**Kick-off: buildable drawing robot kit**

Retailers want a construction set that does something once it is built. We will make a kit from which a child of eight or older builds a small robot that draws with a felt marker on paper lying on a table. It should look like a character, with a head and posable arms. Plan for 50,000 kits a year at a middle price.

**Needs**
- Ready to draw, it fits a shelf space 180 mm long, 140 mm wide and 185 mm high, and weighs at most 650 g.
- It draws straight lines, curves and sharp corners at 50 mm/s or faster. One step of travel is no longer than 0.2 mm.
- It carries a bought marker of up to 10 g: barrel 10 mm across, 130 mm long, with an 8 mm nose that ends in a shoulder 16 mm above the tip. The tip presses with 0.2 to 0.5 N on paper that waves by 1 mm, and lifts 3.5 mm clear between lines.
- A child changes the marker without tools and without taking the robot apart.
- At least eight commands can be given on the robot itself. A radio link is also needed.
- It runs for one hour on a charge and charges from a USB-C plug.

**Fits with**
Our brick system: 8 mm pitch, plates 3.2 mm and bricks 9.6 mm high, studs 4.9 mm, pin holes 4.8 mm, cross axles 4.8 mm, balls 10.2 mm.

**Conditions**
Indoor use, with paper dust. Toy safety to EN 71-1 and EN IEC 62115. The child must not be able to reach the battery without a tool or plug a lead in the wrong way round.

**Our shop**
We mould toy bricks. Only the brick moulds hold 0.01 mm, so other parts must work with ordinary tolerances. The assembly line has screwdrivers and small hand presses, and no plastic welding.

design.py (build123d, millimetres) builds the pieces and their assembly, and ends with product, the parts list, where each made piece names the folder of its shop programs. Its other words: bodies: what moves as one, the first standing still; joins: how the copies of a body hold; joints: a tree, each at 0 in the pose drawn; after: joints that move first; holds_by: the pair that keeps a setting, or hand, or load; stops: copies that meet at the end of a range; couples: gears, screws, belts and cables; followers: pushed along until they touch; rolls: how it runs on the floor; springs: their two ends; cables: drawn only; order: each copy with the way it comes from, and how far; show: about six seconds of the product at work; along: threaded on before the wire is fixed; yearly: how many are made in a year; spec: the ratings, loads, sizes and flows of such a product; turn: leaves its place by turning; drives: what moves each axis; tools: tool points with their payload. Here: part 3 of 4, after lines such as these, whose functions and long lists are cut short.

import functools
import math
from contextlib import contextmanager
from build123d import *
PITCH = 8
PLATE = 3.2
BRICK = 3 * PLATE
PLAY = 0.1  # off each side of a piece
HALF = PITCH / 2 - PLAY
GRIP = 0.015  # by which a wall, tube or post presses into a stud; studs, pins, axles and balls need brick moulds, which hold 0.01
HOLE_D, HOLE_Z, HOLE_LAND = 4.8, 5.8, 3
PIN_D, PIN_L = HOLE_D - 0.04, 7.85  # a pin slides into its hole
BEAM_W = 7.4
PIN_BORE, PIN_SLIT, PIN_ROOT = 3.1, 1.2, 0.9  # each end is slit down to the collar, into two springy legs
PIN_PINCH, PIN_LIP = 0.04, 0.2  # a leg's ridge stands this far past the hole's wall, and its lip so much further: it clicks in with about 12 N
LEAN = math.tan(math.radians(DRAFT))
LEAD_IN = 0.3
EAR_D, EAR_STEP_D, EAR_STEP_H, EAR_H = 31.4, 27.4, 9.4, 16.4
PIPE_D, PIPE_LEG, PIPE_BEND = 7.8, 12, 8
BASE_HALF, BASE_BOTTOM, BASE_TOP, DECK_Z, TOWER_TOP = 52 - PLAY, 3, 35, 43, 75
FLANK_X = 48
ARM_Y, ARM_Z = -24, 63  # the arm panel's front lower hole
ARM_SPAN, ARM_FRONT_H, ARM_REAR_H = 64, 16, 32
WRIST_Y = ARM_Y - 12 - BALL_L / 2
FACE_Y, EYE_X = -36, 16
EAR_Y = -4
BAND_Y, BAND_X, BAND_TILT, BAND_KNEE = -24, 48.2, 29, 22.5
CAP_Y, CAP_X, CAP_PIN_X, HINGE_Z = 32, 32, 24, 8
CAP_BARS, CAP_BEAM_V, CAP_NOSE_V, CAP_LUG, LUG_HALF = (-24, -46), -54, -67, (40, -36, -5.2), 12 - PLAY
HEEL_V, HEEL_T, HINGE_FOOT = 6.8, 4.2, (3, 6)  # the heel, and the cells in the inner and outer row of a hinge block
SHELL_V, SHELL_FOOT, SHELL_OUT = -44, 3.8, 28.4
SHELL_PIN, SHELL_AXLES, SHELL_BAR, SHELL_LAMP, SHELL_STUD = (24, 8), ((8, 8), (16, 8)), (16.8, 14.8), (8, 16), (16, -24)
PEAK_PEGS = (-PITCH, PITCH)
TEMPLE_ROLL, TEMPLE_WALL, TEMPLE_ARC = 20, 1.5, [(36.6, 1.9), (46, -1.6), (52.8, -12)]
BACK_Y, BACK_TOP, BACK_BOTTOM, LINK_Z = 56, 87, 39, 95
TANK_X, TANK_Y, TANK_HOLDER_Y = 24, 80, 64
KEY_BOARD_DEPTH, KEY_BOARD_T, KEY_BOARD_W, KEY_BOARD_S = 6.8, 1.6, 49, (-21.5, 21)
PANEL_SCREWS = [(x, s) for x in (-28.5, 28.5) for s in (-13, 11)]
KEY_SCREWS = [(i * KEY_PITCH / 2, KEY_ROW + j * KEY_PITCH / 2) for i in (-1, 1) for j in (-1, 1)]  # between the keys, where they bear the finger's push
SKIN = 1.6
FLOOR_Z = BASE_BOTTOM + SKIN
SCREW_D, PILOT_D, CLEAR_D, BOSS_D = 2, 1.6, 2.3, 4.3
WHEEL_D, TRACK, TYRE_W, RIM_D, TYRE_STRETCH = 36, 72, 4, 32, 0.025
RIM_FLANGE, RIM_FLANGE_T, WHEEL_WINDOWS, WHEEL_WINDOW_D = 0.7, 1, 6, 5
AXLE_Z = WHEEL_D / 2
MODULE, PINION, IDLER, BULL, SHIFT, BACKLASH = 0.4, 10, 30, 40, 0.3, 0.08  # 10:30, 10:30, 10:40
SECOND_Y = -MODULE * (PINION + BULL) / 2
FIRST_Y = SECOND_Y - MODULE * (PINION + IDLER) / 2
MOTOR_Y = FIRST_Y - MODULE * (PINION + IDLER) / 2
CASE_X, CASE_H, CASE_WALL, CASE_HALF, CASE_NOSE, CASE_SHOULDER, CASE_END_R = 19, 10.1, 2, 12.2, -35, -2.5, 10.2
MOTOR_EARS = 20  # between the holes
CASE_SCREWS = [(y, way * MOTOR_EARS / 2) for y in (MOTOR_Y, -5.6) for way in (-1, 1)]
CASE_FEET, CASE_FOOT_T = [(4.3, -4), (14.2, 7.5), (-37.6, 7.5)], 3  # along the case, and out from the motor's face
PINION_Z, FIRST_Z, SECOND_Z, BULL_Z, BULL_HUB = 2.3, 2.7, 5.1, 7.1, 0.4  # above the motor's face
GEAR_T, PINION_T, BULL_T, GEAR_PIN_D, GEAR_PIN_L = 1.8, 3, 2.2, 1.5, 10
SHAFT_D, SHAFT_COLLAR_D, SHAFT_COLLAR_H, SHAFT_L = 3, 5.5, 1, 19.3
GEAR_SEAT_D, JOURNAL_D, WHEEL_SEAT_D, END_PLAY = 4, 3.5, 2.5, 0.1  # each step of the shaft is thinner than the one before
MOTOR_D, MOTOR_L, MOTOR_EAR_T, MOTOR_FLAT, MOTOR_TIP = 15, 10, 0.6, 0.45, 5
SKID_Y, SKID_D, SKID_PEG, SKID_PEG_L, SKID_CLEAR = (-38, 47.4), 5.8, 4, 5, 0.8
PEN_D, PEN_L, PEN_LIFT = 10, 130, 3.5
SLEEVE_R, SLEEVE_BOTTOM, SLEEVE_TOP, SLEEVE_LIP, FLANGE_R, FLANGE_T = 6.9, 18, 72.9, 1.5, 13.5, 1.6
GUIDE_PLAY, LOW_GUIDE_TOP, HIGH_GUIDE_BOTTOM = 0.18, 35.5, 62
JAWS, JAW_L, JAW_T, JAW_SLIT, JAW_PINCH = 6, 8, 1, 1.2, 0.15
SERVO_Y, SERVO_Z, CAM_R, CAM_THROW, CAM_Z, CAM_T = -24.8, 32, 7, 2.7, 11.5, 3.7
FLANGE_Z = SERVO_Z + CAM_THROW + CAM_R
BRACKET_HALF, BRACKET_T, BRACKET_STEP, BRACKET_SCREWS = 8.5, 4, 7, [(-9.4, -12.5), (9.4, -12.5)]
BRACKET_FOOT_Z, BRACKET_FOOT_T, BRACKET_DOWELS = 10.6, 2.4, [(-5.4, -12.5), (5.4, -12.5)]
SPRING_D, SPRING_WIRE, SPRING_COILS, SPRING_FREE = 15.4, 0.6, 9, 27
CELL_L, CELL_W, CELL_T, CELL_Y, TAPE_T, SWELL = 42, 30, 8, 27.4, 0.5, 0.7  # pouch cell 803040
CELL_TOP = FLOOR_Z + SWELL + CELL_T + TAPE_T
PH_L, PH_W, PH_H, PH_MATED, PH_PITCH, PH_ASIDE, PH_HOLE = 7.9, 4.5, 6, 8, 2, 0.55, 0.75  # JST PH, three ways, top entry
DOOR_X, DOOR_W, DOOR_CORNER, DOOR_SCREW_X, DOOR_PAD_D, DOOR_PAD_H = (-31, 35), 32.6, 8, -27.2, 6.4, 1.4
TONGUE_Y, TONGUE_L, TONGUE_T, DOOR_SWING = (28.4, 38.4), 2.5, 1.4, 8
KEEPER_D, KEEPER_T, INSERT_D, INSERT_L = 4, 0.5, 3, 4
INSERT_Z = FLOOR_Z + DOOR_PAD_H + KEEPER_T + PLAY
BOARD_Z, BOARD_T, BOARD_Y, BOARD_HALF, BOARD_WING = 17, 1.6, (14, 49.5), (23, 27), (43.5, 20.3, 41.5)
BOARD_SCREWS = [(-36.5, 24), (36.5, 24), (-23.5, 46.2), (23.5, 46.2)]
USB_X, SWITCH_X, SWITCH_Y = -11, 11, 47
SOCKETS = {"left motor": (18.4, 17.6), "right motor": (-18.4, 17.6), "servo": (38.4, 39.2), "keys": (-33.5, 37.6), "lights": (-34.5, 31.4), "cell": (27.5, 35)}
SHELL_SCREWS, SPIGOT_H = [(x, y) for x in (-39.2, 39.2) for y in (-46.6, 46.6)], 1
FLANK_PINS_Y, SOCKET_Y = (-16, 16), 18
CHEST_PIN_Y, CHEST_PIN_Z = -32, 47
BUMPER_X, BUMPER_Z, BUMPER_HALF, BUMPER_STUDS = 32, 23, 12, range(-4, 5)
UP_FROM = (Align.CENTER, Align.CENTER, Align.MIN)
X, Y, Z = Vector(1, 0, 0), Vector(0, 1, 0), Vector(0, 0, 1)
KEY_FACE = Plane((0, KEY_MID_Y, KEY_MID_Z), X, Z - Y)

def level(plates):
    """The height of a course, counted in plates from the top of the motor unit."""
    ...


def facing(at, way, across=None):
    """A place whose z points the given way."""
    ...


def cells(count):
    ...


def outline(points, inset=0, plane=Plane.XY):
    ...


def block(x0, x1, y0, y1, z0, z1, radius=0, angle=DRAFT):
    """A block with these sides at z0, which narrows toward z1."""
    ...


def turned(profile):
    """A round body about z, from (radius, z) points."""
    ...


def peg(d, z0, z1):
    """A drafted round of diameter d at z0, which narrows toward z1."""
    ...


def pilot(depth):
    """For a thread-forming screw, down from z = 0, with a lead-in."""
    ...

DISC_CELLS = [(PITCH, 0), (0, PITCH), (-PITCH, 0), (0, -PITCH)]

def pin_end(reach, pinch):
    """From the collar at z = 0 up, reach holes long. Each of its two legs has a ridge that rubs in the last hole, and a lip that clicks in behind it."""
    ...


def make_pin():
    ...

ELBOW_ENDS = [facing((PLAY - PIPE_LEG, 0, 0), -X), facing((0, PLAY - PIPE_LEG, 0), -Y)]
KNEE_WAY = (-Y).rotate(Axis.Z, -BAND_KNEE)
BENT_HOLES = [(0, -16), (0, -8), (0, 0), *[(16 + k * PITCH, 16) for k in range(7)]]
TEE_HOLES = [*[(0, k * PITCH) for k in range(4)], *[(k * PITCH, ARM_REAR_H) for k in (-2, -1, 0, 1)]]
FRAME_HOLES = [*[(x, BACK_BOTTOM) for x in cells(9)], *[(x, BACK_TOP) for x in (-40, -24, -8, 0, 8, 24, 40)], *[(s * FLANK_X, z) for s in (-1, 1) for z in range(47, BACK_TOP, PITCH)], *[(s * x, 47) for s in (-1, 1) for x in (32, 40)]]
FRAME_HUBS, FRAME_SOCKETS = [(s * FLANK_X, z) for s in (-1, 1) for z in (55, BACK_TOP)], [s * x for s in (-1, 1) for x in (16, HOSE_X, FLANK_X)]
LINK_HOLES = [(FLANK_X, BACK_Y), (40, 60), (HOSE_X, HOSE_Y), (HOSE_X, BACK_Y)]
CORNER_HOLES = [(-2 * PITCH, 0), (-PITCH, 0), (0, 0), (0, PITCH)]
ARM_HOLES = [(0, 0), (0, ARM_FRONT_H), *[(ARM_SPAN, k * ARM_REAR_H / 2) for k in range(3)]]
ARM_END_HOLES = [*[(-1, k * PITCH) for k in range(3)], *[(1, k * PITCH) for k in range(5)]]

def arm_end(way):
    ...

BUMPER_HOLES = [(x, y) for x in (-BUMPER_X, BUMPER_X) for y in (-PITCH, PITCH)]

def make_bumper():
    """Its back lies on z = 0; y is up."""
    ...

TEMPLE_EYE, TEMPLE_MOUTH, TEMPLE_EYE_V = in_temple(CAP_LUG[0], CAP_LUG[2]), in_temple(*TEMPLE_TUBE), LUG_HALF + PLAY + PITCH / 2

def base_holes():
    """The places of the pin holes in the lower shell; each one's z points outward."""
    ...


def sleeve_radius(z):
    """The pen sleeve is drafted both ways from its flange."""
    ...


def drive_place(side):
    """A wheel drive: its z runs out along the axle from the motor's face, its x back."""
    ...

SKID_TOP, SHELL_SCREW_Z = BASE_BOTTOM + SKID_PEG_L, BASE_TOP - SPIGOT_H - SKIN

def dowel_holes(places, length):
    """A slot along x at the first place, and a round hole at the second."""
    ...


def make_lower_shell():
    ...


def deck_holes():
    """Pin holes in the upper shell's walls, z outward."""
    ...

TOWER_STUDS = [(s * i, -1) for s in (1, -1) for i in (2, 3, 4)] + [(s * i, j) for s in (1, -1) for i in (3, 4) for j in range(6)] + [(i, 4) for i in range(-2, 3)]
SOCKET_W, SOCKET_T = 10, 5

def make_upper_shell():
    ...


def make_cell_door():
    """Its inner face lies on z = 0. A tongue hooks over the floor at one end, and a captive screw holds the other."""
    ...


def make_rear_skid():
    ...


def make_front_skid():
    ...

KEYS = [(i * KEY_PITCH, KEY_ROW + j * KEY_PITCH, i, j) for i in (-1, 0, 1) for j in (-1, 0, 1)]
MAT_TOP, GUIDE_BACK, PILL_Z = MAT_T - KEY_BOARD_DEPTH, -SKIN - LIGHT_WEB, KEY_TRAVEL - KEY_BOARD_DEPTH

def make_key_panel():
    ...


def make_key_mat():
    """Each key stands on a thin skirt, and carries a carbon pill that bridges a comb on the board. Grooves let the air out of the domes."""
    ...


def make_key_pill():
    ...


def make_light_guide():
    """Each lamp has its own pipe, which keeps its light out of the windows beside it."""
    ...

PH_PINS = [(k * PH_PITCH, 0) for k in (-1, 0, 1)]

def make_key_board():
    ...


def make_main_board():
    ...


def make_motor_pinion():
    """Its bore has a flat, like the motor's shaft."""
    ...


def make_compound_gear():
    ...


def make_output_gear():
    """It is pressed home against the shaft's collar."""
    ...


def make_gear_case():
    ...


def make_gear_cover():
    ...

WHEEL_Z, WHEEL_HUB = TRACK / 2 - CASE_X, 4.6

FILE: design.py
SHAFT_PROFILE = [(0, 0), (SHAFT_D / 2 - LEAD_IN, 0), (SHAFT_D / 2, LEAD_IN), (SHAFT_D / 2, BULL_Z - SHAFT_COLLAR_H), (SHAFT_COLLAR_D / 2, BULL_Z - SHAFT_COLLAR_H), (SHAFT_COLLAR_D / 2, BULL_Z), (GEAR_SEAT_D / 2, BULL_Z),
                 (GEAR_SEAT_D / 2, CASE_H - 0.5), (JOURNAL_D / 2, CASE_H - END_PLAY), (JOURNAL_D / 2, WHEEL_Z - WHEEL_HUB), (WHEEL_SEAT_D / 2, WHEEL_Z - WHEEL_HUB), (WHEEL_SEAT_D / 2, SHAFT_L - LEAD_IN), (WHEEL_SEAT_D / 2 - LEAD_IN, SHAFT_L), (0, SHAFT_L)]


def make_wheel_shaft():
    """Knurled under the gear and under the wheel, each of which stops on a shoulder; no knurl passes through a bore that it could touch."""
    return turned(SHAFT_PROFILE)


def make_wheel():
    """Its tread's middle lies on z = 0. The tyre lies between two flanges, and a driver reaches the cover's screws through the web."""
    r, w, hole, face = RIM_D / 2, TYRE_W / 2, WHEEL_SEAT_D / 2 + 0.015, TYRE_W / 2 + RIM_FLANGE_T
    rim = [(r - 1.4, -face), (r + RIM_FLANGE, -face), (r + RIM_FLANGE, -w), (r, -w), (r, w), (r + RIM_FLANGE, w), (r + RIM_FLANGE, w + 0.4), (r, face), (r - 1.4, face)]
    with BuildPart() as part:
        add(turned([(hole + 0.2, -WHEEL_HUB), (2.9, -WHEEL_HUB), (3, -0.8), (r - 1.5, -0.8), *rim, (r - 1.5, 0.8), (3, 0.8), (2.9, SHAFT_L - WHEEL_Z), (hole, SHAFT_L - WHEEL_Z), (hole - 0.035, -0.8), (hole, LEAD_IN - WHEEL_HUB)]))
        with PolarLocations(math.hypot(*CASE_SCREWS[-1]), WHEEL_WINDOWS):
            Cylinder(WHEEL_WINDOW_D / 2, TYRE_W, mode=Mode.SUBTRACT)
    return part.part


def make_tyre():
    # Drawn as moulded; stretched on the rim it is 0.7 larger
    with BuildPart() as part:
        with BuildSketch(Plane.XZ):
            with BuildLine():
                r, w = RIM_D / 2 * (1 - TYRE_STRETCH), TYRE_W / 2
                Polyline((WHEEL_D / 2 - 0.7, -w), (r, -w), (r, w), (WHEEL_D / 2 - 0.7, w))
                ThreePointArc((WHEEL_D / 2 - 0.7, -w), (WHEEL_D / 2, 0), (WHEEL_D / 2 - 0.7, w))
            make_face()
        revolve(axis=Axis.Z)
    return part.part


def make_stepper_stator():
    """Its face lies on z = 0."""
    with BuildPart() as part:
        Cylinder(MOTOR_D / 2, MOTOR_L, align=(Align.CENTER, Align.CENTER, Align.MAX))
        with BuildSketch():
            SlotCenterToCenter(MOTOR_EARS, 4.2, rotation=90)
            with GridLocations(0, MOTOR_EARS, 1, 2):
                Circle(1.1, mode=Mode.SUBTRACT)
        extrude(amount=-MOTOR_EAR_T)
        Cylinder(2.7, 1.2, align=UP_FROM)
        with Locations((-MOTOR_D / 2 - 0.6, 0, -MOTOR_L / 2)):  # terminal block
            Box(2.4, 7, 5)
        with Locations((0, 0, -MOTOR_L / 2)):
            Cylinder(4.2, MOTOR_L - 3, mode=Mode.SUBTRACT)
            Cylinder(GEAR_PIN_D / 2 + 0.03, 2 * MOTOR_L, mode=Mode.SUBTRACT)
    return part.part


def make_stepper_rotor():
    with BuildPart() as part:
        with Locations((0, 0, 0.3 - MOTOR_L)):
            Cylinder(GEAR_PIN_D / 2, MOTOR_L - 0.3 + MOTOR_TIP, align=UP_FROM)
        add(block(MOTOR_FLAT, 1, -1, 1, PINION_Z, MOTOR_TIP, angle=0), mode=Mode.SUBTRACT)
        with Locations((0, 0, -MOTOR_L / 2)):
            Cylinder(4, MOTOR_L - 3.2)
    return part.part


def make_gear_pin():
    """ISO 2338."""
    with BuildPart() as part:
        Cylinder(GEAR_PIN_D / 2, GEAR_PIN_L, align=UP_FROM)
        chamfer(part.edges().filter_by(GeomType.CIRCLE), 0.15)
    return part.part


# The pen lift

PEN_SHOULDER = SLEEVE_BOTTOM + SLEEVE_LIP
SERVO_PLACE = Plane((0, SERVO_Y, SERVO_Z), Z, Y).location
SERVO_L, SERVO_W, SERVO_EARS, SERVO_EAR_T, SERVO_UP, SERVO_DOWN, SERVO_AXIS = 22.8, 12.2, 32.3, 2.5, 6.8, 15.9, 6.1
SERVO_HOLES, SERVO_COLLAR_D, SERVO_COLLAR_H, SPLINE_D, SPLINE_H, SPLINE_TEETH = (-19.2, 8.6), 11.6, 4, 4.8, 3, 21
SERVO_MID, SPLINE_TOP = SERVO_AXIS - SERVO_L / 2, SERVO_UP + SERVO_COLLAR_H + SPLINE_H


def pen_bore(grow=0):
    """It narrows downward to the jaws, which close on the marker just above the lip that its shoulder rests on."""
    grip, free, root = PEN_D / 2 - JAW_PINCH, PEN_D / 2 + PLAY, SLEEVE_BOTTOM + JAW_L
    mouth = free + (SLEEVE_TOP - root) * LEAN
    side = [(4.2, SLEEVE_BOTTOM), (4.2, PEN_SHOULDER), (grip, PEN_SHOULDER), (grip + 0.02, PEN_SHOULDER + 1), (free, root), (mouth, SLEEVE_TOP - 0.15), (mouth + 0.1, SLEEVE_TOP)]
    return turned([(0, SLEEVE_BOTTOM), *[(r + grow, z) for r, z in side], (0, SLEEVE_TOP)])


def make_pen_sleeve():
    """Drawn where it stands, raised. Its lower end is slit into springy jaws, which stand clear of the guide."""
    top, root, high = FLANGE_Z + FLANGE_T, SLEEVE_BOTTOM + JAW_L, sleeve_radius(SLEEVE_TOP)
    with BuildPart() as part:
        add(turned([(0, SLEEVE_BOTTOM), (PEN_D / 2 + JAW_T - 0.2, SLEEVE_BOTTOM), (PEN_D / 2 + JAW_T + PLAY, root), (sleeve_radius(root), root + LEAD_IN), (SLEEVE_R, FLANGE_Z), (FLANGE_R, FLANGE_Z), (FLANGE_R - 0.1, top), (SLEEVE_R, top),
                    (high, SLEEVE_TOP - 1), (high - 0.35, SLEEVE_TOP), (0, SLEEVE_TOP)]))
        add(pen_bore(), mode=Mode.SUBTRACT)
        with PolarLocations(PEN_D / 2, JAWS):
            add(block(-2, 2, -JAW_SLIT / 2, JAW_SLIT / 2, SLEEVE_BOTTOM, root - 0.2), mode=Mode.SUBTRACT)
    return part.part


def make_marker():
    """Its tip is at the origin."""
    r, shoulder = PEN_D / 2, PEN_SHOULDER - PEN_LIFT
    return turned([(0, 0), (0.4, 0), (1.4, 4.5), (2, 4.5), (3.2, 9), (4, 11), (4, shoulder), (r, shoulder), (r, PEN_L - 6), (r - 0.4, PEN_L - 6), (r - 0.4, PEN_L - 0.6), (r - 1, PEN_L), (0, PEN_L)])


def make_pen_spring():
    with BuildPart() as part:
        Cylinder(SPRING_D / 2, SPRING_L, align=UP_FROM)
        Cylinder(SPRING_D / 2 - SPRING_WIRE, SPRING_L, align=UP_FROM, mode=Mode.SUBTRACT)
    return part.part


SPRING_L = HIGH_GUIDE_BOTTOM - FLANGE_Z - FLANGE_T


def make_pen_cam():
    """An eccentric on the servo's spline; its high side lies toward +x."""
    with BuildPart() as part:
        with Locations((CAM_THROW, 0)):
            add(peg(2 * CAM_R, CAM_Z + CAM_T, CAM_Z))
        add(peg(SPLINE_D - 0.04, CAM_Z, SPLINE_TOP), mode=Mode.SUBTRACT)
        with Locations((0, 0, CAM_Z)):
            Cone(SPLINE_D / 2 + 2 * LEAD_IN, SPLINE_D / 2 - LEAD_IN * 2, 4 * LEAD_IN, mode=Mode.SUBTRACT)
        Cylinder(1.1, 50, mode=Mode.SUBTRACT)
        with Locations((6, 0)):
            add(peg(4.4, CAM_Z, SPLINE_TOP), mode=Mode.SUBTRACT)
    return part.part


def bracket_foot_holes():
    holes = [Pos(x, y, BRACKET_FOOT_Z) * peg(CLEAR_D, BRACKET_FOOT_T + 1, -1) for x, y in BRACKET_SCREWS]
    holes += dowel_holes([Pos(x, y, BRACKET_FOOT_Z + BRACKET_FOOT_T / 2) for x, y in BRACKET_DOWELS], BRACKET_FOOT_T + 2)
    return [SERVO_PLACE.inverse() * hole for hole in holes]


def make_servo_bracket():
    """In the servo's frame, whose x is up. The servo goes in from behind, so its lead stays clear of the window; the foot reaches under the cam."""
    foot, reach, back, front = BRACKET_FOOT_Z - SERVO_Z, BRACKET_SCREWS[0][1] - SERVO_Y + 2.6, SERVO_EAR_T, SERVO_EAR_T + BRACKET_T
    with BuildPart() as part:
        add(block(foot - 0.02, foot + BRACKET_FOOT_T + 0.1, -12, 12, back, reach))
        add([block(foot - 1, foot + 4, *sorted((side * (BRACKET_HALF + 0.02), side * 13)), back - 0.2, BRACKET_STEP) for side in (1, -1)], mode=Mode.SUBTRACT)  # clear of the steppers
        add(block(foot + 1, SERVO_HOLES[1] + 2.8, -BRACKET_HALF, BRACKET_HALF, back, front, radius=0.8))
        with Locations(*[facing((x, 0, back), -Z) for x in SERVO_HOLES]):
            add(peg(BOSS_D - 0.1, -1, -7))
            add(pilot(6), mode=Mode.SUBTRACT)
        add(block(SERVO_AXIS - SERVO_L - 0.3, SERVO_AXIS + 0.3, -SERVO_W / 2 - 0.3, SERVO_W / 2 + 0.3, front, back), mode=Mode.SUBTRACT)
        add(bracket_foot_holes(), mode=Mode.SUBTRACT)
    return part.part


def make_servo_case():
    with BuildPart() as part:
        add(block(SERVO_AXIS - SERVO_L, SERVO_AXIS, -SERVO_W / 2, SERVO_W / 2, -SERVO_DOWN, SERVO_UP, radius=0.6, angle=0))
        add(block(SERVO_MID - SERVO_EARS / 2, SERVO_MID + SERVO_EARS / 2, -SERVO_W / 2, SERVO_W / 2, 0, SERVO_EAR_T, radius=1, angle=0))
        with Locations(*[(x, 0, 0) for x in SERVO_HOLES]):
            Cylinder(1.05, 3 * SERVO_EAR_T, mode=Mode.SUBTRACT)
        with Locations((0, 0, SERVO_UP)):
            Cylinder(SERVO_COLLAR_D / 2, SERVO_COLLAR_H, align=UP_FROM)
            with Locations((-6.6, 0, 0)):
                Cylinder(2.8, SERVO_COLLAR_H, align=UP_FROM)
        with Locations((0, 0, SERVO_UP + SERVO_COLLAR_H)):
            Hole(SPLINE_D / 2 + 0.05, 2)
    return part.part


def make_servo_output():
    with BuildPart() as part:
        with Locations((0, 0, SPLINE_TOP - SPLINE_H - 2)):
            Cylinder(SPLINE_D / 2, SPLINE_H + 2, align=UP_FROM)
        with Locations((0, 0, SPLINE_TOP - SPLINE_H / 2 + 0.2)), PolarLocations(SPLINE_D / 2, SPLINE_TEETH):
            Box(0.5, 0.3, SPLINE_H - 0.4, mode=Mode.SUBTRACT)
        with Locations((0, 0, SPLINE_TOP)):
            Hole(SCREW_D / 2, SPLINE_H + 1)
    return part.part


# Other bought parts


def make_cell():
    with BuildPart() as part:
        Box(CELL_L, CELL_W, CELL_T, align=UP_FROM)
        fillet(part.edges().filter_by(Axis.X), 1.8)
    return part.part


def make_cell_tape():
    with BuildPart() as part:
        Box(CELL_W, CELL_W - 10, TAPE_T, align=UP_FROM)
    return part.part


def cell_plug_nose(grip=0):
    with BuildPart() as part:
        add(block(0.6 - PH_L / 2, PH_L / 2 - 0.6, PH_ASIDE - 1.65 - grip, PH_ASIDE + 1.65 + grip, -1.5, -PH_H, angle=0))
        add(block(-1.6, 1.6, PH_ASIDE - PH_W / 2, PH_ASIDE, -1.5, -PH_H, angle=0))  # key
    return part.part


def make_cell_socket():
    """It hangs under the board, whose underside lies on z = 0."""
    with BuildPart() as part:
        add(block(-PH_L / 2, PH_L / 2, PH_ASIDE - PH_W / 2, PH_ASIDE + PH_W / 2, 0, -PH_H, angle=0))
        add(cell_plug_nose(), mode=Mode.SUBTRACT)
        with Locations(*PH_PINS):
            Box(0.5, 0.5, 3.4, align=UP_FROM)
    return part.part


def make_cell_plug():
    with BuildPart() as part:
        add([cell_plug_nose(GRIP), block(-PH_L / 2, PH_L / 2, PH_ASIDE - PH_W / 2, PH_ASIDE + PH_W / 2, -PH_H, -PH_MATED, angle=0)])
    return part.part


def make_door_insert():
    return turned([(SCREW_D / 2, 0), (INSERT_D / 2, 0), (INSERT_D / 2, -INSERT_L), (SCREW_D / 2, -INSERT_L)])


def make_screw_keeper():
    # Its teeth, which spring into the thread, are drawn as a tight bore
    return turned([(SCREW_D / 2 - 0.02, 0), (KEEPER_D / 2, 0), (KEEPER_D / 2, KEEPER_T), (SCREW_D / 2 - 0.02, KEEPER_T)])


SLIDE_SWITCH_L = 8.6  # body length along the travel
SLIDE_SWITCH_W = 4.4  # body width
SLIDE_SWITCH_H = 4.5  # body height, along the lever
SLIDE_SWITCH_TURN = 90  # 0: lever up from the board, 90: lever level with the board
SLIDE_SWITCH_MID = 2.2  # height of the body's middle above the board
SLIDE_SWITCH_LEVER = 4  # how far the lever stands out
SLIDE_SWITCH_LEVER_X = 2  # lever size along the travel
SLIDE_SWITCH_LEVER_Y = 1.5  # lever size across
SLIDE_SWITCH_TRAVEL = 2  # travel from one position to the next
SLIDE_SWITCH_WAYS = 2  # positions
SLIDE_SWITCH_PINS = [[-2, 0], [0, 0], [2, 0]]  # pins' places on the board, x and y
SLIDE_SWITCH_PEGS = [-4.1, 4.1]  # x of the frame's solder legs, if it has them
SLIDE_SWITCH_PIN = 0.6  # pin width


def make_slide_switch_body():
    run = SLIDE_SWITCH_TRAVEL * (SLIDE_SWITCH_WAYS - 1)
    with BuildPart() as body:
        with Locations(Location((0, 0, SLIDE_SWITCH_MID), (SLIDE_SWITCH_TURN, 0, 0))):
            Box(SLIDE_SWITCH_L - 0.4, SLIDE_SWITCH_W - 0.4, SLIDE_SWITCH_H)  # base
            with Locations((0, 0, 0.4)):
                Box(SLIDE_SWITCH_L, SLIDE_SWITCH_W, SLIDE_SWITCH_H - 0.8)  # steel frame folded round it
            with Locations((0, 0, SLIDE_SWITCH_H / 2)):
                Box(SLIDE_SWITCH_LEVER_X + run + 0.2, SLIDE_SWITCH_LEVER_Y + 0.2, 2, mode=Mode.SUBTRACT)
        with Locations(*[(x, y, -1.2) for x, y in SLIDE_SWITCH_PINS]):
            Box(SLIDE_SWITCH_PIN, 0.4, 4)
        for x in SLIDE_SWITCH_PEGS:
            with Locations((x, 0, -1)):
                Box(0.3, 1.1, 4)
    return body.part


def make_slide_switch_lever():
    with BuildPart() as lever:  # drawn at the -x end of its travel
        with Locations(Location((-SLIDE_SWITCH_TRAVEL * (SLIDE_SWITCH_WAYS - 1) / 2, 0, SLIDE_SWITCH_MID), (SLIDE_SWITCH_TURN, 0, 0))):
            with Locations((0, 0, SLIDE_SWITCH_H / 2 - 0.95)):
                Box(SLIDE_SWITCH_LEVER_X, SLIDE_SWITCH_LEVER_Y, SLIDE_SWITCH_LEVER + 0.95, align=(Align.CENTER, Align.CENTER, Align.MIN))
    return lever.part


def make_eye_light():
    """A lamp in a clear case, whose nose is a hollow pin that clicks into a pin hole; the nose points to +z."""
    with BuildPart() as part:
        add([turned([(0, -5), (3.6, -5), (3.6, 0), (0, 0)]), pin_end(1, PIN_PINCH)])
        add(peg(PIN_BORE + 0.2, PIN_L, 0), mode=Mode.SUBTRACT)
    return part.part


def make_light_socket():
    """A keyed four-way panel socket; its rim lies on z = 0."""
    with BuildPart() as part:
        add(block(-SOCKET_W / 2, SOCKET_W / 2, -SOCKET_T / 2, SOCKET_T / 2, 0, -6, angle=0))
        add(block(-SOCKET_W / 2 - 0.8, SOCKET_W / 2 + 0.8, -SOCKET_T / 2 - 0.8, SOCKET_T / 2 + 0.8, 0, 0.8, angle=0))
        for side in (1, -1):  # barbs, which catch under the roof
            extrude(outline([(side * (SOCKET_W / 2 + x), z) for x, z in ((-0.1, -SKIN - PLAY), (0.4, -SKIN - PLAY), (-0.1, -SKIN - 2))], plane=Plane.XZ), amount=1, both=True)
        add(light_plug_body(), mode=Mode.SUBTRACT)
    return part.part


def light_plug_body(grip=0):
    with BuildPart() as part:
        add(block(-4.3, 4.3, -1.5 - grip, 1.5 + grip, -4, 3, angle=0))
        add(block(-1.2, 1.2, 0, 2, -4, 3, angle=0))  # key
    return part.part


def make_light_plug():
    return light_plug_body(GRIP)


def screw(length, tip):
    """A pan head with a cross recess; the origin is under the head."""
    r = SCREW_D / 2
    with BuildPart() as part:
        add(turned([(0, -length), (0.2 if tip else r - 0.2, -length), (r, (tip or 0.2) - length), (r, 0), (1.9, 0), (1.9, 0.95), (1.3, 1.6), (0, 1.6)]))
        with Locations((0, 0, 1.6)):
            Box(2, 0.45, 1.6, mode=Mode.SUBTRACT)
            Box(0.45, 2, 1.6, mode=Mode.SUBTRACT)
    return part.part


def make_screw():
    return screw(6, 1.6)


def make_long_screw():
    return screw(8, 1.6)


def make_cam_screw():
    return screw(4, 0)


def make_door_screw():
    return screw(6, 0)


# Where each shape takes hold: (studs and axles; cells and holes), and the ends of pins, in its own coordinates


def field(wide, long, z):
    return [(x, y, z) for x in cells(long) for y in cells(wide)]


def flat(points, z=0):
    return [(x, y, z) for x, y in points]


def along(*zs):
    return [(0, 0, z) for z in zs]


def inside(places):
    return [tuple((place * Pos(0, 0, -HALF)).position) for place in places]


def brick_ports(shape):
    wide, long = (int(n) for n in shape.split()[-1].split("x"))
    top = PLATE if "plate" in shape else BRICK
    holes = cells(long) if "holed" in shape else [0] if shape.startswith(("ear", "axle")) else []
    return [] if "tile" in shape else field(wide, long, top), field(wide, long, 0) + [(x, 0, HOLE_Z) for x in holes]


L_CELLS, ROW = [(0, 0), (PITCH, 0), (0, PITCH)], [(0, 0), (PITCH, 0), (2 * PITCH, 0)]
PORTS = {
    "left wedge tile": ([], [(-x, 0, 0) for x, _ in ROW]),
    "right wedge tile": ([], flat(ROW)),
    "corner tile": ([], flat(L_CELLS)),
    "cut corner tile": ([], flat(L_CELLS[1:])),
    "cut corner plate": (flat(L_CELLS, PLATE), flat(L_CELLS)),
    "round corner brick": (flat(L_CELLS, BRICK), flat(L_CELLS)),
    "two sided plate": (field(2, 2, PLATE) + field(2, 2, 0), []),
    "low slope 1x1": ([], along(0)),
    "low slope 1x2": ([], field(2, 1, 0)),
    "shoulder slope": (along(BRICK), flat(ROW[:2])),
    "nape slope": (along(8 * PLATE), flat(ROW[:2])),
    "brow curve": ([], along(PLATE) + flat(ROW[1:])),
    "corner curve": ([], field(4, 1, 0)),
    "cheek slope": (along(9 * PLATE), along(0)),
    "temple slope": (field(2, 1, BRICK), field(2, 1, 0)),
    "eye disc": ([], flat(DISC_CELLS)),
    "round tile": ([], flat(DISC_CELLS)),
    "ear drum": (flat(DISC_CELLS, EAR_H), along(HALF)),
    "lamp stud": ([], along(0)),
    "tank disc": ([], along(0)),
    "tank ring": ([], along(0)),
    "grooved ring": ([], along(0)),
    "stud pin": (along(0), []),
    "axle pin": (along(4), []),
    "axle 2": (along(-4, 4), []),
    "axle 3": (along(*cells(3)), []),
    "axle 6": (along(*cells(6)), []),
    "short sleeve": ([], along(0)),
    "long sleeve": ([], along(-4, 4)),
    "goggle tee": ([(0, PITCH, 0)], along(0)),
    "elbow": ([], inside(ELBOW_ENDS)),
    "band pivot": ([], [(0, 0, 0), (-PITCH, 0, 0)]),
    "band knee": ([tuple(KNEE_WAY * 16)], []),
    "cross block": ([], [(0, 0, 0), (PITCH, 0, 0)]),
    "beam 7": ([], field(1, 7, 0)),
    "peak beam": ([], field(1, 7, 0)),
    "beam 9": ([], field(1, 9, 0)),
    "beam 13": ([], []),  # it lies trapped on the middles of two long pins
    "bent beam": ([], flat(BENT_HOLES)),
    "tee beam": ([], flat(TEE_HOLES)),
    "back frame": ([], flat(FRAME_HOLES) + [(x, BACK_TOP, 0) for x in FRAME_SOCKETS]),
    "hose link": ([], flat(LINK_HOLES)),
    "corner beam": ([], flat(CORNER_HOLES)),
    "arm panel": ([], flat(ARM_HOLES) + [(arm_end(way) - way * HALF, y, 0) for way, y in ARM_END_HOLES]),
    "bumper": ([(k * PITCH, BUMPER_HALF, HALF) for k in BUMPER_STUDS], flat(BUMPER_HOLES, HALF)),
    "cap frame": ([], [p for s in (1, -1) for p in ((s * CAP_X, 0, 0), (s * CAP_PIN_X, CAP_BARS[1], 0), (s * SHELL_STUD[0], SHELL_STUD[1], 0), *[(s * CAP_LUG[0], CAP_LUG[1] + v, CAP_LUG[2]) for v in (-PITCH, PITCH)])]),
    "shell nose": ([], [(x, 0, z) for x, z in (SHELL_PIN, SHELL_LAMP, *SHELL_AXLES)]),
    "peak": ([(x, 0, -4) for x in PEAK_PEGS], []),
    "Lower shell": ([], inside(base_holes())),
    "Upper shell": ([(i * PITCH, j * PITCH, TOWER_TOP) for i, j in TOWER_STUDS], inside(deck_holes()) + [(s * FLANK_X, y, DECK_Z - 4) for s in (1, -1) for y in FLANK_PINS_Y]),
    "Eye light": ([], []),
}
PIN_ENDS = {"pin": along(-4, 4), "friction pin": along(-4, 4), "long pin": along(-4, 12), "stud pin": along(-4), "axle pin": along(-4), "Eye light": along(4)}
for side_name, side in (("left", 1), ("right", -1)):
    PORTS[f"{side_name} hinge block"] = ([], [(0, 0, HINGE_Z), *[(side * row * PITCH, -(k + row) * PITCH, 0) for row, count in enumerate(HINGE_FOOT) for k in range(count)]])
    PORTS[f"{side_name} shell"] = ([], [(side * x, SHELL_V + 4, z) for x, z in (SHELL_PIN, *SHELL_AXLES)] + [(side * SHELL_STUD[0], SHELL_STUD[1], SHELL_FOOT)])
    for end_name, end in (("front", -1), ("rear", 1)):
        PORTS[f"{side_name} {end_name} temple"] = ([], [(side * TEMPLE_EYE[0], end * TEMPLE_EYE_V, TEMPLE_EYE[1])])

# The building steps. A kit piece is named by its colour and its shape

COLOURS = {"White": "#eeeeec", "Grey": "#9b9da1", "Dark": "#5d5f63", "Orange": "#f4761c", "Yellow": "#f2c31d", "Black": "#1c1c1e", "Blue": "#4348c8"}
PLACES, BODIES, JOINS, STEPS = {}, {"frame": []}, [], [[]]


def shape_of(name):
    colour, _, shape = name.partition(" ")
    return shape if colour in COLOURS else name


def put(name, place, way=None, body="frame", travel=14, joined=(), step=True, **more):
    """One more copy, which comes from the given way (its own z, if none is given); joined: (copy, how) pairs."""
    PLACES.setdefault(name, []).append(place)
    copy = f"{name}-{len(PLACES[name])}"
    BODIES.setdefault(body, []).append(copy)
    JOINS.extend([copy, other, how] for other, how in joined)
    if step:
        STEPS[-1].append({"put": [copy], "from": [round(v, 5) for v in (way or Plane(place).z_dir).normalized()], "travel": travel, **more})
    else:
        STEPS[-1][-1]["put"].append(copy)
    return copy


@contextmanager
def group(name, way, travel=14):
    """What is built aside, and then goes on as one."""
    STEPS.append([])
    yield
    steps = STEPS.pop()
    first = next(step for step in steps if "put" in step)
    del first["from"], first["travel"]
    STEPS[-1] += [{"group": name, "steps": steps}, {"put": ["@" + name], "from": [round(v, 5) for v in way.normalized()], "travel": travel}]


def lay(kind, columns, rows, course):
    """A plain piece of the neck or head over these cells; 0 is the middle one, and rows count toward the back."""
    (i0, i1), (j0, j1) = (sorted(span) if isinstance(span, tuple) else (span, span) for span in (columns, rows))
    across, deep = i1 - i0 + 1, j1 - j0 + 1
    return put(f"{kind} {min(across, deep)}x{max(across, deep)}", Location(((i0 + i1) * PITCH / 2, (j0 + j1) * PITCH / 2, level(course)), 90 * (deep > across)))


def stand(name, column, row, course, turn=0):
    return put(name, Location((column * PITCH, row * PITCH, level(course)), turn))


SIDES = {"left": 1, "right": -1}  # the robot's own


def build_drive(hand, s):
    at, out = drive_place(s), X * s
    with group(f"{hand} drive", Z, 45):
        case = put("Gear case", at)
        with group(f"{hand} motor", -out, 8):
            stator = put("Stepper stator", at * Pos(MOTOR_Y, 0, 0))
            rotor = put("Stepper rotor", at * Location((MOTOR_Y, 0, 0), 180 / PINION), body=f"{hand} rotor", step=False)
            put("Motor pinion", at * Location((MOTOR_Y, 0, PINION_Z), 180 / PINION), body=f"{hand} rotor", joined=[(rotor, "press")])
        for y, z in CASE_SCREWS[:2]:
            put("Screw", at * facing((y, z, -MOTOR_EAR_T), -Z))
        for y in (FIRST_Y, SECOND_Y):
            put("Gear pin", at * Pos(y, 0, 0.95))
        put("Compound gear", at * Location((FIRST_Y, 0, FIRST_Z), 0), body=f"{hand} first gear")
        put("Compound gear", at * Location((SECOND_Y, 0, SECOND_Z), 180 / IDLER), body=f"{hand} second gear")
        with group(f"{hand} shaft", out):
            shaft = put("Wheel shaft", at, body=f"{hand} wheel")
            put("Output gear", at * Location((0, 0, BULL_Z), 180 / BULL + 180 / IDLER * -PINION / BULL), body=f"{hand} wheel", joined=[(shaft, "press")])
        put("Gear cover", at * Pos(0, 0, CASE_H))
        for y, z in CASE_SCREWS:
            put("Screw", at * Pos(y, z, CASE_H + CASE_WALL))
        wheel = put("Wheel", at * Pos(0, 0, WHEEL_Z), body=f"{hand} wheel", joined=[(shaft, "press")])
        put("Tyre", at * Pos(0, 0, WHEEL_Z), body=f"{hand} wheel", joined=[(wheel, "press")])  # stretched on
    for y, z in CASE_FEET:
        put("Long screw", Pos(s * (CASE_X + z), y, AXLE_Z + CASE_FOOT_T / 2), travel=25)

def build_unit():
    shell = put("Lower shell", Pos())
    put("Door insert", facing((DOOR_SCREW_X, CELL_Y, INSERT_Z), -Z), joined=[(shell, "press")])
    for name, y in zip(("Front skid", "Rear skid"), SKID_Y):
        put(name, Pos(0, y, BASE_BOTTOM), -Z)
        put("Screw", Pos(0, y, SKID_TOP + 1.4), travel=35)
    with group("main board", Z):
        board = put("Main board", Pos(0, 0, BOARD_Z))
        cell_socket = put("Cell socket", Pos(*SOCKETS["cell"], BOARD_Z), -Z, joined=[(board, "solder")])
        put("Slide switch body", Location((SWITCH_X, SWITCH_Y, BOARD_Z + BOARD_T), 180), joined=[(board, "solder")])
        put("Slide switch lever", Location((SWITCH_X, SWITCH_Y, BOARD_Z + BOARD_T), 180), body="switch", step=False)
    STEPS[-1][-1] = {"put": ["@main board"], "path": [[0, -4, 0], [0, 0, 30]]}
    for x, y in BOARD_SCREWS:
        put("Screw", Pos(x, y, BOARD_Z + BOARD_T), travel=25)
    for hand, s in SIDES.items():
        build_drive(hand, s)
    with group("pen drive", Z, 45):
        put("Servo bracket", SERVO_PLACE)
        put("Servo case", SERVO_PLACE, -Y, travel=25)
        output = put("Servo output", SERVO_PLACE, body="cam", step=False)
        for x in SERVO_HOLES:
            put("Long screw", SERVO_PLACE * facing((x, 0, 0), -Z), travel=25)
        put("Pen cam", SERVO_PLACE, body="cam", joined=[(output, "press")])  # the spline cuts into the bore
        put("Cam screw", SERVO_PLACE * Pos(0, 0, CAM_Z + CAM_T), body="cam")
    for x, y in BRACKET_SCREWS:
        put("Long screw", Pos(x, y, BRACKET_FOOT_Z + BRACKET_FOOT_T), travel=30)
    put("Pen sleeve", Pos(), body="pen", travel=30)
    put("Pen spring", Pos(0, 0, FLANGE_Z + FLANGE_T), travel=35)
    with group("top", Z, 45):
        top = put("Upper shell", Pos())
        put("Light socket", Pos(0, SOCKET_Y, TOWER_TOP), joined=[(top, "snap")])
        with group("keys", KEY_FACE.z_dir):
            put("Key panel", KEY_FACE.location)
            put("Light guide", KEY_FACE.location, -KEY_FACE.z_dir)
            with group("mat", -KEY_FACE.z_dir):
                mat = put("Key mat", KEY_FACE.location)
                for x, s, _, _ in KEYS:
                    put("Key pill", KEY_FACE.location * Pos(x, s, PILL_Z), -KEY_FACE.z_dir, joined=[(mat, "overmould")])
            put("Key board", KEY_FACE.location * Pos(0, 0, -KEY_BOARD_DEPTH - KEY_BOARD_T), -KEY_FACE.z_dir)
            for x, s in KEY_SCREWS:
                put("Screw", KEY_FACE.location * facing((x, s, -KEY_BOARD_DEPTH - KEY_BOARD_T), -Z))
        for x, s in PANEL_SCREWS:
            put("Screw", KEY_FACE.location * facing((x, s, -KEY_BOARD_DEPTH - SKIN), -Z), travel=10)
    for x, y in SHELL_SCREWS:
        put("Long screw", facing((x, y, SHELL_SCREW_Z), -Z), travel=40)
    with group("cell", -Z):
        cell = put("Cell", Pos(0, CELL_Y, FLOOR_Z + SWELL))
        put("Cell tape", Pos(0, CELL_Y, CELL_TOP - TAPE_T), joined=[(cell, "glue"), (shell, "glue")])
    put("Cell plug", Pos(*SOCKETS["cell"], BOARD_Z), -Z, travel=20, joined=[(cell_socket, "press")])  # its contacts and friction lock hold it
    with group("door", -Z):
        put("Cell door", Pos(0, 0, FLOOR_Z))
        keeper = put("Screw keeper", Pos(DOOR_SCREW_X, CELL_Y, FLOOR_Z + DOOR_PAD_H))
    slid = (X * -(TONGUE_L + 1)).rotate(Axis.Y, -DOOR_SWING)
    STEPS[-1][-1] = {"put": ["@door"], "turn": {"at": [DOOR_X[1], CELL_Y, FLOOR_Z], "axis": [0, -1, 0], "angle": DOOR_SWING}, "path": [[round(v, 3) for v in slid], [0, 0, -14]]}
    put("Door screw", facing((DOOR_SCREW_X, CELL_Y, FLOOR_Z), -Z), joined=[(keeper, "press")])  # undone, it stays in its keeper and jacks the door open


def build_bumper():
    front = -BASE_HALF - PLAY
    for x, y in BUMPER_HOLES:
        put("Black pin", facing((x, front, BUMPER_Z + y), -Y))
    put("Dark bumper", facing((0, front - PLAY, BUMPER_Z), -Y))
    for name, x in (("Dark plate 1x5", -16), ("Dark plate 1x1", 8), ("Dark plate 1x3", 24)):
        put(name, Pos(x, front - 4, BASE_TOP))
    for name, x in (("Grey low slope 1x1", -32), *[("Grey low slope 1x2", x) for x in (-20, -4, 12, 28)]):
        put(name, Location((x, front - 4, BASE_TOP + PLATE), -90))


def on_flank(s, x, y, z):
    return Plane((s * x, y, z), Y, X).location


def build_flank(s):
    out, rear = X * s, ARM_Y + ARM_SPAN
    put("Black pin", facing((s * 36, CHEST_PIN_Y, CHEST_PIN_Z), out))
    put("White bent beam", on_flank(s, 40, CHEST_PIN_Y, ARM_Z), out)
    for y in FLANK_PINS_Y:
        put("Blue long pin", Pos(s * FLANK_X, y, DECK_Z))
    put("White beam 13", Location((s * FLANK_X, 0, DECK_Z + 4), 90), travel=20)
    put("White beam 9", Location((s * FLANK_X, 16, DECK_Z + 12), 90))
    put("Black long pin", facing((s * 36, rear, ARM_Z), out), travel=24)
    put("Black pin", facing((s * 36, rear, ARM_Z + PITCH), out))
    put("White tee beam", on_flank(s, 40, rear, ARM_Z), out, travel=24)
    put("Blue pin", facing((s * 44, -32, 55), out))
    put("White cross block", on_flank(s, FLANK_X, -32, 55), out)
    put("Black axle 2", Pos(s * FLANK_X, -24, DECK_Z + PITCH), travel=20)  # keyed in the block; its lower end lies free in the beam's pin hole, and locks the two together


def build_arm(s):
    put("Blue pin", facing((s * 44, ARM_Y + ARM_SPAN, ARM_Z + ARM_REAR_H), X * s))
    put("White arm panel", on_flank(s, FLANK_X, ARM_Y, ARM_Z), X * s)
    stem = put("Blue axle pin", facing((s * FLANK_X, ARM_Y - 12 + PLAY / 2, ARM_Z), -Y))
    put("Black ball", facing((s * FLANK_X, WRIST_Y, ARM_Z), -Y), joined=[(stem, "press")])


def build_neck():
    for s in (1, -1):
        lay("White plate", (2 * s, 4 * s), (-2, -1), 0)
        lay("White plate", (3 * s, 4 * s), (0, 5), 0)
    lay("White plate", (-1, 1), -2, 0)
    lay("White plate", (-2, 2), 4, 0)
    lay("White plate", (-1, 1), (-3, -2), 1)
    lay("White brick", (-1, 1), -3, 2)
    for s, turn in ((1, -90), (-1, 180)):
        stand("White cut corner plate", 2 * s, -2, 1, turn)
        lay("White plate", (3 * s, 4 * s), -1, 1)
        lay("White plate", 4 * s, (0, 4), 1)
        stand("White round corner brick", 2 * s, -2, 2, turn)
        lay("Grey brick", 3 * s, -1, 2)
        lay("White brick", 4 * s, (0, 1), 2)
        lay("White brick", 4 * s, (2, 4), 2)
        stand("Grey round plate 1x2", 2.5 * s, -3, 5)
        lay("Grey plate", 3 * s, (-2, -1), 5)
        lay("White plate", 4 * s, (0, 4), 5)
    lay("Grey plate", (-1, 1), -3, 5)
    for kind, course, split in (("White plate", 1, 0), ("White brick", 2, -1), ("White plate", 5, 0)):
        wall(kind, 4, course, split)


def wall(kind, row, course, split):
    """Seven cells across the head, in two pieces; the first ends at the column split."""
    lay(kind, (-3, split), row, course)
    lay(kind, (split + 1, 3), row, course)


def build_head():
    face, back = -4, 4
    lay("White plate", 0, (face, -3), 6)
    wall("White plate", back, 6, -1)
    for s in (1, -1):
        lay("White plate", (s, 3 * s), (face, -3), 6)
        lay("White plate", 3 * s, (-2, -1), 6)
        lay("White plate", 4 * s, (face, 0), 6)
        lay("White plate", 4 * s, (1, 3), 6)
        lay("White plate", 4 * s, (back, 5), 6)
    lay("White axle brick", 0, face, 7)
    wall("White brick", back, 7, 0)
    for s, turn in ((1, 0), (-1, 180)):
        stand("White cheek slope", 4 * s, face, 7, turn)
        lay("White holed brick", 3 * s, face, 7)
        lay("White brick", (s, 2 * s), face, 7)
        with group(f"jaw {s + 2}", Z):
            lay("White holed brick", 4 * s, (-3, -2), 7)
            for y in (-24, -16):
                put("Black pin", facing((s * 28, y, level(7) + HOLE_Z), -X * s))
            put("White holed brick 1x2", Location((s * 24, -20, level(7)), 90), -X * s)
        lay("White ear brick", 4 * s, (-1, 0), 7)
        lay("White brick", 4 * s, (1, 3), 7)
        stand("White nape slope", 4 * s, back, 7, 90)
        lay("White plate", 4 * s, (-3, -2), 10)
        lay("White plate", 4 * s, (-1, 3), 10)
        lay("White plate", 4 * s, (-3, 0), 11)
        lay("White plate", 4 * s, (1, 3), 11)
    wall("White plate", face, 10, -1)
    wall("White plate", face, 11, 0)
    wall("White plate", back, 10, -1)
    lay("White plate", (-1, 1), back, 11)
    lay("White brick", 0, face, 12)
    for s, turn in ((1, 0), (-1, 180)):
        lay("White plate", (2 * s, 3 * s), (back, 5), 11)
        for course in (12, 13):
            lay("White plate", 3 * s, 5, course)
        stand("White holed brick 1x1", 3 * s, 5, 14, 90)
        lay("White holed brick", (s, 3 * s), face, 12)
        put("Eye light", facing((s * EYE_X, FACE_Y + PITCH, level(12) + HOLE_Z), -Y), Y)  # it shines through its nose into the eye disc
        stand("White holed brick 1x1", 4 * s, -3, 12, 90)
        lay("White brick", 4 * s, (-2, 1), 12)
        stand("White temple slope", 4 * s, 2.5, 12, turn)
    put("Light plug", Pos(0, SOCKET_Y, TOWER_TOP), joined=[("Light socket-1", "press")])  # its spring contacts hold it
    wall("White brick", back, 12, 0)
    wall("White plate", face, 15, -1)
    lay("White plate", (0, 5), (2, 3), 15)
    lay("White plate", (-5, -3), (2, 3), 15)
    lay("White plate", (-4, 0), back, 15)
    lay("White plate", (1, 4), back, 15)
    for s in (1, -1):
        lay("White plate", 4 * s, (-3, 1), 15)
    lay("White plate", (-5, 0), (2, 3), 16)
    lay("White plate", (1, 2), (2, 3), 16)
    lay("White plate", (3, 5), (2, 3), 16)
    wall("White plate", face, 16, 0)
    wall("White plate", back, 16, -1)
    lay("White axle brick", 0, face, 17)
    for s, turn in ((1, 0), (-1, 180)):
        lay("White plate", (4 * s, 5 * s), face, 16)
        lay("White plate", 4 * s, (-3, 1), 16)
        lay("White tile", 4 * s, back, 16)
        stand("White shoulder slope", 4 * s, face, 17, turn)
        lay("White brick", (s, 3 * s), face, 17)
        lay("White brick", 4 * s, -3, 17)
        lay("White tile", 4 * s, -3, 20)  # the cap rests on it
    lay("White plate", (-2, -1), face, 20)
    lay("White plate", (0, 2), face, 20)
    for s, turn in ((1, 0), (-1, 180)):
        stand("White brow curve", 2 * s, face, 20, turn)
    lay("White plate", (-1, 1), face, 21)
    lay("White tile", (-1, 1), face, 22)


EYE_Z, EAR_Z, CAP_Z = level(12) + HOLE_Z, level(7) + HOLE_Z, level(17) + HINGE_Z
REST = Vector(CAP_Y + 20 + PLAY, level(21) - CAP_Z)  # from the hinge to the edge that the cap rests on
CAP_TILT = math.degrees(math.atan2(REST.Y, REST.X) + math.asin(BEAM_W / 2 / REST.length))
HEEL = Vector(HEEL_V, HEEL_T)  # its lower corner meets the hinge block's foot, when the cap stands upright
CAP_OPEN = math.degrees(math.acos(-(PITCH / 2 + 2 * PLAY) / HEEL.length) - math.atan2(HEEL.Y, HEEL.X)) - CAP_TILT
CAP = Location((0, CAP_Y, CAP_Z), (-CAP_TILT, 0, 0))
BAND = Location((0, BAND_Y, EYE_Z), (90 + BAND_TILT, 0, 0))


def build_face():
    for s in (1, -1):
        for x in (EYE_X - PITCH, EYE_X + PITCH):
            put("White stud pin", facing((s * x, FACE_Y, EYE_Z), -Y))
        put("Yellow eye disc", facing((s * EYE_X, FACE_Y, EYE_Z), -Y))
        put("Black pin", facing((s * 36, EAR_Y, EAR_Z), X * s))
        put("Orange ear drum", facing((s * (36 + PLAY), EAR_Y, EAR_Z), X * s))
        put("Yellow round tile", facing((s * (36 + PLAY + EAR_H), EAR_Y, EAR_Z), X * s))
    y = FACE_Y - 4
    with group("goggles", -Y):
        for rim, up in (("upper", 1), ("lower", -1)):
            z = EYE_Z + up * 16
            with group(f"{rim} rim", Z * up):
                put("Orange goggle tee", facing((0, y, z), X, -Z))
                put("Black axle 3", facing((0, y, z), X), travel=24)
                for s in (1, -1):
                    put("Orange long sleeve", facing((s * 12, y, z), X * s))
                    put("Black axle 2", facing((s * 20, y, z), X * s))
                    put("Orange elbow", Plane((s * 32, y, z), X * s if s * up > 0 else Z * up, -Y).location, X * s)
                    if up > 0:
                        put("Black axle 3", facing((s * 32, y, EYE_Z), -Z))
                        put("Orange short sleeve", facing((s * 32, y, EYE_Z), -Z), travel=20)


def build_cap():
    cap = Plane(CAP)
    up, forward = cap.z_dir, -cap.y_dir
    with group("cap", Z, 30):
        put("Orange cap frame", CAP, body="cap")
        for s in (1, -1):
            put("Black pin", CAP * facing((s * CAP_PIN_X, CAP_BARS[1] - 4, 0), -Y), body="cap")
        put("Orange peak beam", CAP * facing((0, CAP_BEAM_V, 0), -Y), body="cap")
        put("Orange peak", CAP * facing((0, CAP_BEAM_V - 4, 0), -Y), body="cap")
        for hand, s in SIDES.items():
            put("Black friction pin", CAP * facing((s * (CAP_X - 4), 0, 0), -X * s), body="cap")
            put(f"White {hand} hinge block", Pos(s * (CAP_X - PITCH), CAP_Y, level(17)), -X * s, travel=10)
            put("White stud pin", CAP * Pos(s * SHELL_STUD[0], SHELL_STUD[1], 4), body="cap")
            with group(f"{hand} shell", up):
                tail = put(f"Orange {hand} shell", CAP, body="cap")
                put("Black pin", CAP * facing((s * SHELL_PIN[0], SHELL_V, SHELL_PIN[1]), -Y), body="cap")
                nose = put("Orange shell nose", CAP * Location((0, SHELL_V - 4, 0), 90 - 90 * s), forward, "cap")
                for x, z in SHELL_AXLES:
                    put("Blue axle 2", CAP * facing((s * x, SHELL_V, z), -Y), body="cap", travel=18)
                put("Dark bar", CAP * facing((s * SHELL_BAR[0], SHELL_V - 2.3, SHELL_BAR[1]), -Y), body="cap", joined=[(nose, "press")])
                put("White stud pin", CAP * facing((s * SHELL_LAMP[0], SHELL_V - PITCH, SHELL_LAMP[1]), -Y), body="cap")
                put("Yellow lamp stud", CAP * facing((s * SHELL_LAMP[0], SHELL_V - PITCH, SHELL_LAMP[1]), -Y), body="cap")
            for end, way in (("front", -1), ("rear", 1)):
                put("Black pin", CAP * facing((s * CAP_LUG[0], CAP_LUG[1] + way * (LUG_HALF + PLAY), CAP_LUG[2]), Y * way), body="cap")
                put(f"Grey {hand} {end} temple", CAP * Location((0, CAP_LUG[1], 0), (0, s * TEMPLE_ROLL, 0)), -forward * way, "cap")


def build_headband():
    band, knees = Plane(BAND), []
    for s in (1, -1):
        put("Black friction pin", facing((s * 36, BAND_Y, EYE_Z), X * s))
        with group(f"band end {s + 2}", X * s):
            put("Grey band pivot", BAND * facing((s * BAND_X, 0, 0), Y, X * s), body="headband")
            knees.append(put("Grey band knee", BAND * facing((s * BAND_X, 2 * PITCH, 0), Z * s, X * s) * Rot(0, 0, BAND_KNEE), band.y_dir, "headband"))
    put("Orange headband", BAND, band.y_dir, "headband", 20, joined=[(knee, "press") for knee in knees])


def build_back():
    for s in (1, -1):
        for z in (ARM_Z, ARM_Z + 2 * PITCH):
            put("Black pin", facing((s * FLANK_X, BACK_Y - 4, z), Y))
        put("Black pin", facing((s * 24, BACK_Y - 4, BACK_BOTTOM), Y))
    put("Dark back frame", facing((0, BACK_Y, 0), -Y), Y)
    for x in FRAME_SOCKETS:
        put("Black pin", Pos(x, BACK_Y, LINK_Z - 4))
    put("Dark beam 7", Pos(0, BACK_Y, LINK_Z))
    for s in (1, -1):
        for x, z in ((16, BACK_BOTTOM), (PITCH, BACK_TOP), (TANK_X, BACK_TOP)):
            put("Black pin", facing((s * x, BACK_Y + 4, z), Y))
        put("Dark corner beam", facing((s * TANK_X, TANK_HOLDER_Y, BACK_TOP), -Y * s, X * s), Y)
    put("Dark beam 7", facing((0, TANK_HOLDER_Y, BACK_BOTTOM), Y))
    middle = (LINK_Z + BACK_BOTTOM) / 2
    for (hand, s), holder in zip(SIDES.items(), HOSE_BRICKS):
        x = s * TANK_X
        with group(f"{hand} tank", Y):
            put("Black axle 6", Pos(x, TANK_Y, middle))
            for up, ring, end in ((-1, "Grey tank ring", BACK_BOTTOM), (1, "Grey grooved ring", LINK_Z)):
                put(ring, facing((x, TANK_Y, middle + up * 4), Z * up), travel=28)
                put("Orange tank disc", facing((x, TANK_Y, middle + up * 12), Z * up), travel=20)
                put("Grey elbow", Plane((x, TANK_Y, end), Y if s * up > 0 else Z * up, X * s).location, Z * up)
                put("Blue axle pin", facing((x, TANK_Y - PIPE_LEG, end), Y), -Y)
        link = put("Dark hose link", facing((0, 0, LINK_Z), Z * s, X * s), Z)
        put(f"Dark {hand} hose", Pos(), Z + X * s, travel=20, joined=[(link, "press"), (holder, "press")])  # it is bent by hand, and one end is plugged in after the other


def build_skirt(s, end):
    """s: the side; end: -1 at the front, 1 at the rear. Its studs point outward."""
    out, skin = X * s, BASE_HALF + PLAY
    at = lambda layer, y, z, across=Y: Plane((s * (skin + layer * PLATE), end * y, z), across, out).location
    inward = -Y * end
    corner = lambda a, b: a if out.cross(a).dot(b) > 0 else b  # which of two arms is an L's own x
    for y, z in ((48, 31), (16, 31), (48, 15), (48, 7)):
        put("White stud pin", at(0, y, z))
    with group(f"skirt {len(PLACES['White stud pin'])}", out):
        put("Grey plate 1x4", at(-1, 56, 27, Z))
        put("Grey plate 1x4", at(-2, 56, 27, Z), -out)
        for z in (19, 35):
            put("Grey two sided plate", at(-3, 60, z), -out)
            put("Grey low slope 1x2", Plane((s * (skin - 3 * PLATE), end * 64, z), -inward, -out).location)
            put("Grey plate 2x6", at(0, 36, z))
        put("Grey corner curve", at(-2, 64, 27, -inward))
        for y in (48, 24):
            put("Grey tile 2x3", at(1, y, 27))
        for y, z, run, rise in ((40, 39, -inward, Z), (32, 39, inward, Z), (32, 15, inward, -Z)):
            across = rise.cross(out)
            put(f"Grey {'right' if across.dot(run) > 0 else 'left'} wedge tile", at(1, y, z, across))
        put("Grey corner tile", at(1, 40, 15, corner(-inward, -Z)))
        put("Grey cut corner tile", at(1, 56, 7, corner(inward, Z)))
        put("Grey plate 1x2", at(0, 44, 7), -out)


def build_hands():
    for hand, s in SIDES.items():
        put("Orange fist", Plane((s * FLANK_X, WRIST_Y, ARM_Z), Y, -X * s).location, -Y, f"{hand} fist")


def stud_joins():
    """Wherever a stud or axle of one copy lies in a cell or hole of another on the same body, they are pressed together; a pin's end snaps in."""
    body_of = {copy: body for body, copies in BODIES.items() for copy in copies}
    males, females = [], {}
    for name, places in PLACES.items():
        shape = shape_of(name)
        ports = PORTS.get(shape) or (brick_ports(shape) if shape[-2] == "x" else ([], []))
        for k, place in enumerate(places, 1):
            frame = Plane(place)
            males += [(frame.from_local_coords(point), f"{name}-{k}", how) for points, how in ((ports[0], "press"), (PIN_ENDS.get(shape, []), "snap")) for point in points]
            for point in map(frame.from_local_coords, ports[1]):
                females.setdefault(tuple(round(v / 2) for v in point), []).append((point, f"{name}-{k}"))
    joins = []
    for point, copy, how in males:
        near = {(round((point.X + a) / 2), round((point.Y + b) / 2), round((point.Z + c) / 2)) for a in (-0.3, 0.3) for b in (-0.3, 0.3) for c in (-0.3, 0.3)}
        joins += [(copy, other, how) for key in sorted(near) for spot, other in females.get(key, []) if (spot - point).length < 0.3 and body_of[copy] == body_of[other]]
    return [list(join) for join in dict.fromkeys(joins)]


def copies(name, make):
    return [place * made(make) for place in PLACES[name]]


@functools.cache
def made(make):
    return make()


build_unit()
build_bumper()
for side in (1, -1):
    build_flank(side)
build_neck()
build_head()
HOSE_BRICKS = [f"White holed brick 1x1-{k}" for k, place in enumerate(PLACES["White holed brick 1x1"], 1) if place.position.Y > CAP_Y]
build_face()
for side in (1, -1):
    build_arm(side)
put("Marker", Pos(0, 0, PEN_LIFT), body="pen", travel=140, joined=[("Pen sleeve-1", "clamp")])
build_cap()
build_headband()
build_back()
for side in (1, -1):
    for end in (-1, 1):
        build_skirt(side, end)
build_hands()

if __name__ == "__main__":
    assembly = Compound(
        children=[
            *copies("Lower shell", make_lower_shell),  # Lower shell
            *copies("Door insert", make_door_insert),  # Door insert
            *copies("Front skid", make_front_skid),  # Front skid
            *copies("Screw", make_screw),  # Screw
            *copies("Rear skid", make_rear_skid),  # Rear skid
            *copies("Main board", make_main_board),  # Main board
            *copies("Cell socket", make_cell_socket),  # Cell socket
            *copies("Slide switch body", make_slide_switch_body),  # Slide switch body
            *copies("Slide switch lever", make_slide_switch_lever),  # Slide switch lever
            *copies("Gear case", make_gear_case),  # Gear case
            *copies("Stepper stator", make_stepper_stator),  # Stepper stator
            *copies("Stepper rotor", make_stepper_rotor),  # Stepper rotor
            *copies("Motor pinion", make_motor_pinion),  # Motor pinion
            *copies("Gear pin", make_gear_pin),  # Gear pin
            *copies("Compound gear", make_compound_gear),  # Compound gear
            *copies("Wheel shaft", make_wheel_shaft),  # Wheel shaft
            *copies("Output gear", make_output_gear),  # Output gear
            *copies("Gear cover", make_gear_cover),  # Gear cover
            *copies("Wheel", make_wheel),  # Wheel
            *copies("Tyre", make_tyre),  # Tyre
            *copies("Long screw", make_long_screw),  # Long screw
            *copies("Servo bracket", make_servo_bracket),  # Servo bracket
            *copies("Servo case", make_servo_case),  # Servo case
            *copies("Servo output", make_servo_output),  # Servo output
            *copies("Pen cam", make_pen_cam),  # Pen cam
            *copies("Cam screw", make_cam_screw),  # Cam screw
            *copies("Pen sleeve", make_pen_sleeve),  # Pen sleeve
            *copies("Pen spring", make_pen_spring),  # Pen spring
            *copies("Upper shell", make_upper_shell),  # Upper shell
            *copies("Light socket", make_light_socket),  # Light socket
            *copies("Key panel", make_key_panel),  # Key panel
            *copies("Light guide", make_light_guide),  # Light guide
            *copies("Key mat", make_key_mat),  # Key mat
            *copies("Key pill", make_key_pill),  # Key pill
            *copies("Key board", make_key_board),  # Key board
            *copies("Cell door", make_cell_door),  # Cell door
            *copies("Door screw", make_door_screw),  # Door screw
            *copies("Screw keeper", make_screw_keeper),  # Screw keeper
            *copies("Cell tape", make_cell_tape),  # Cell tape
            *copies("Cell", make_cell),  # Cell
            *copies("Cell plug", make_cell_plug),  # Cell plug
            *copies("Black pin", make_pin),  # Black pin
            *copies("Dark bumper", make_bumper),  # Dark bumper
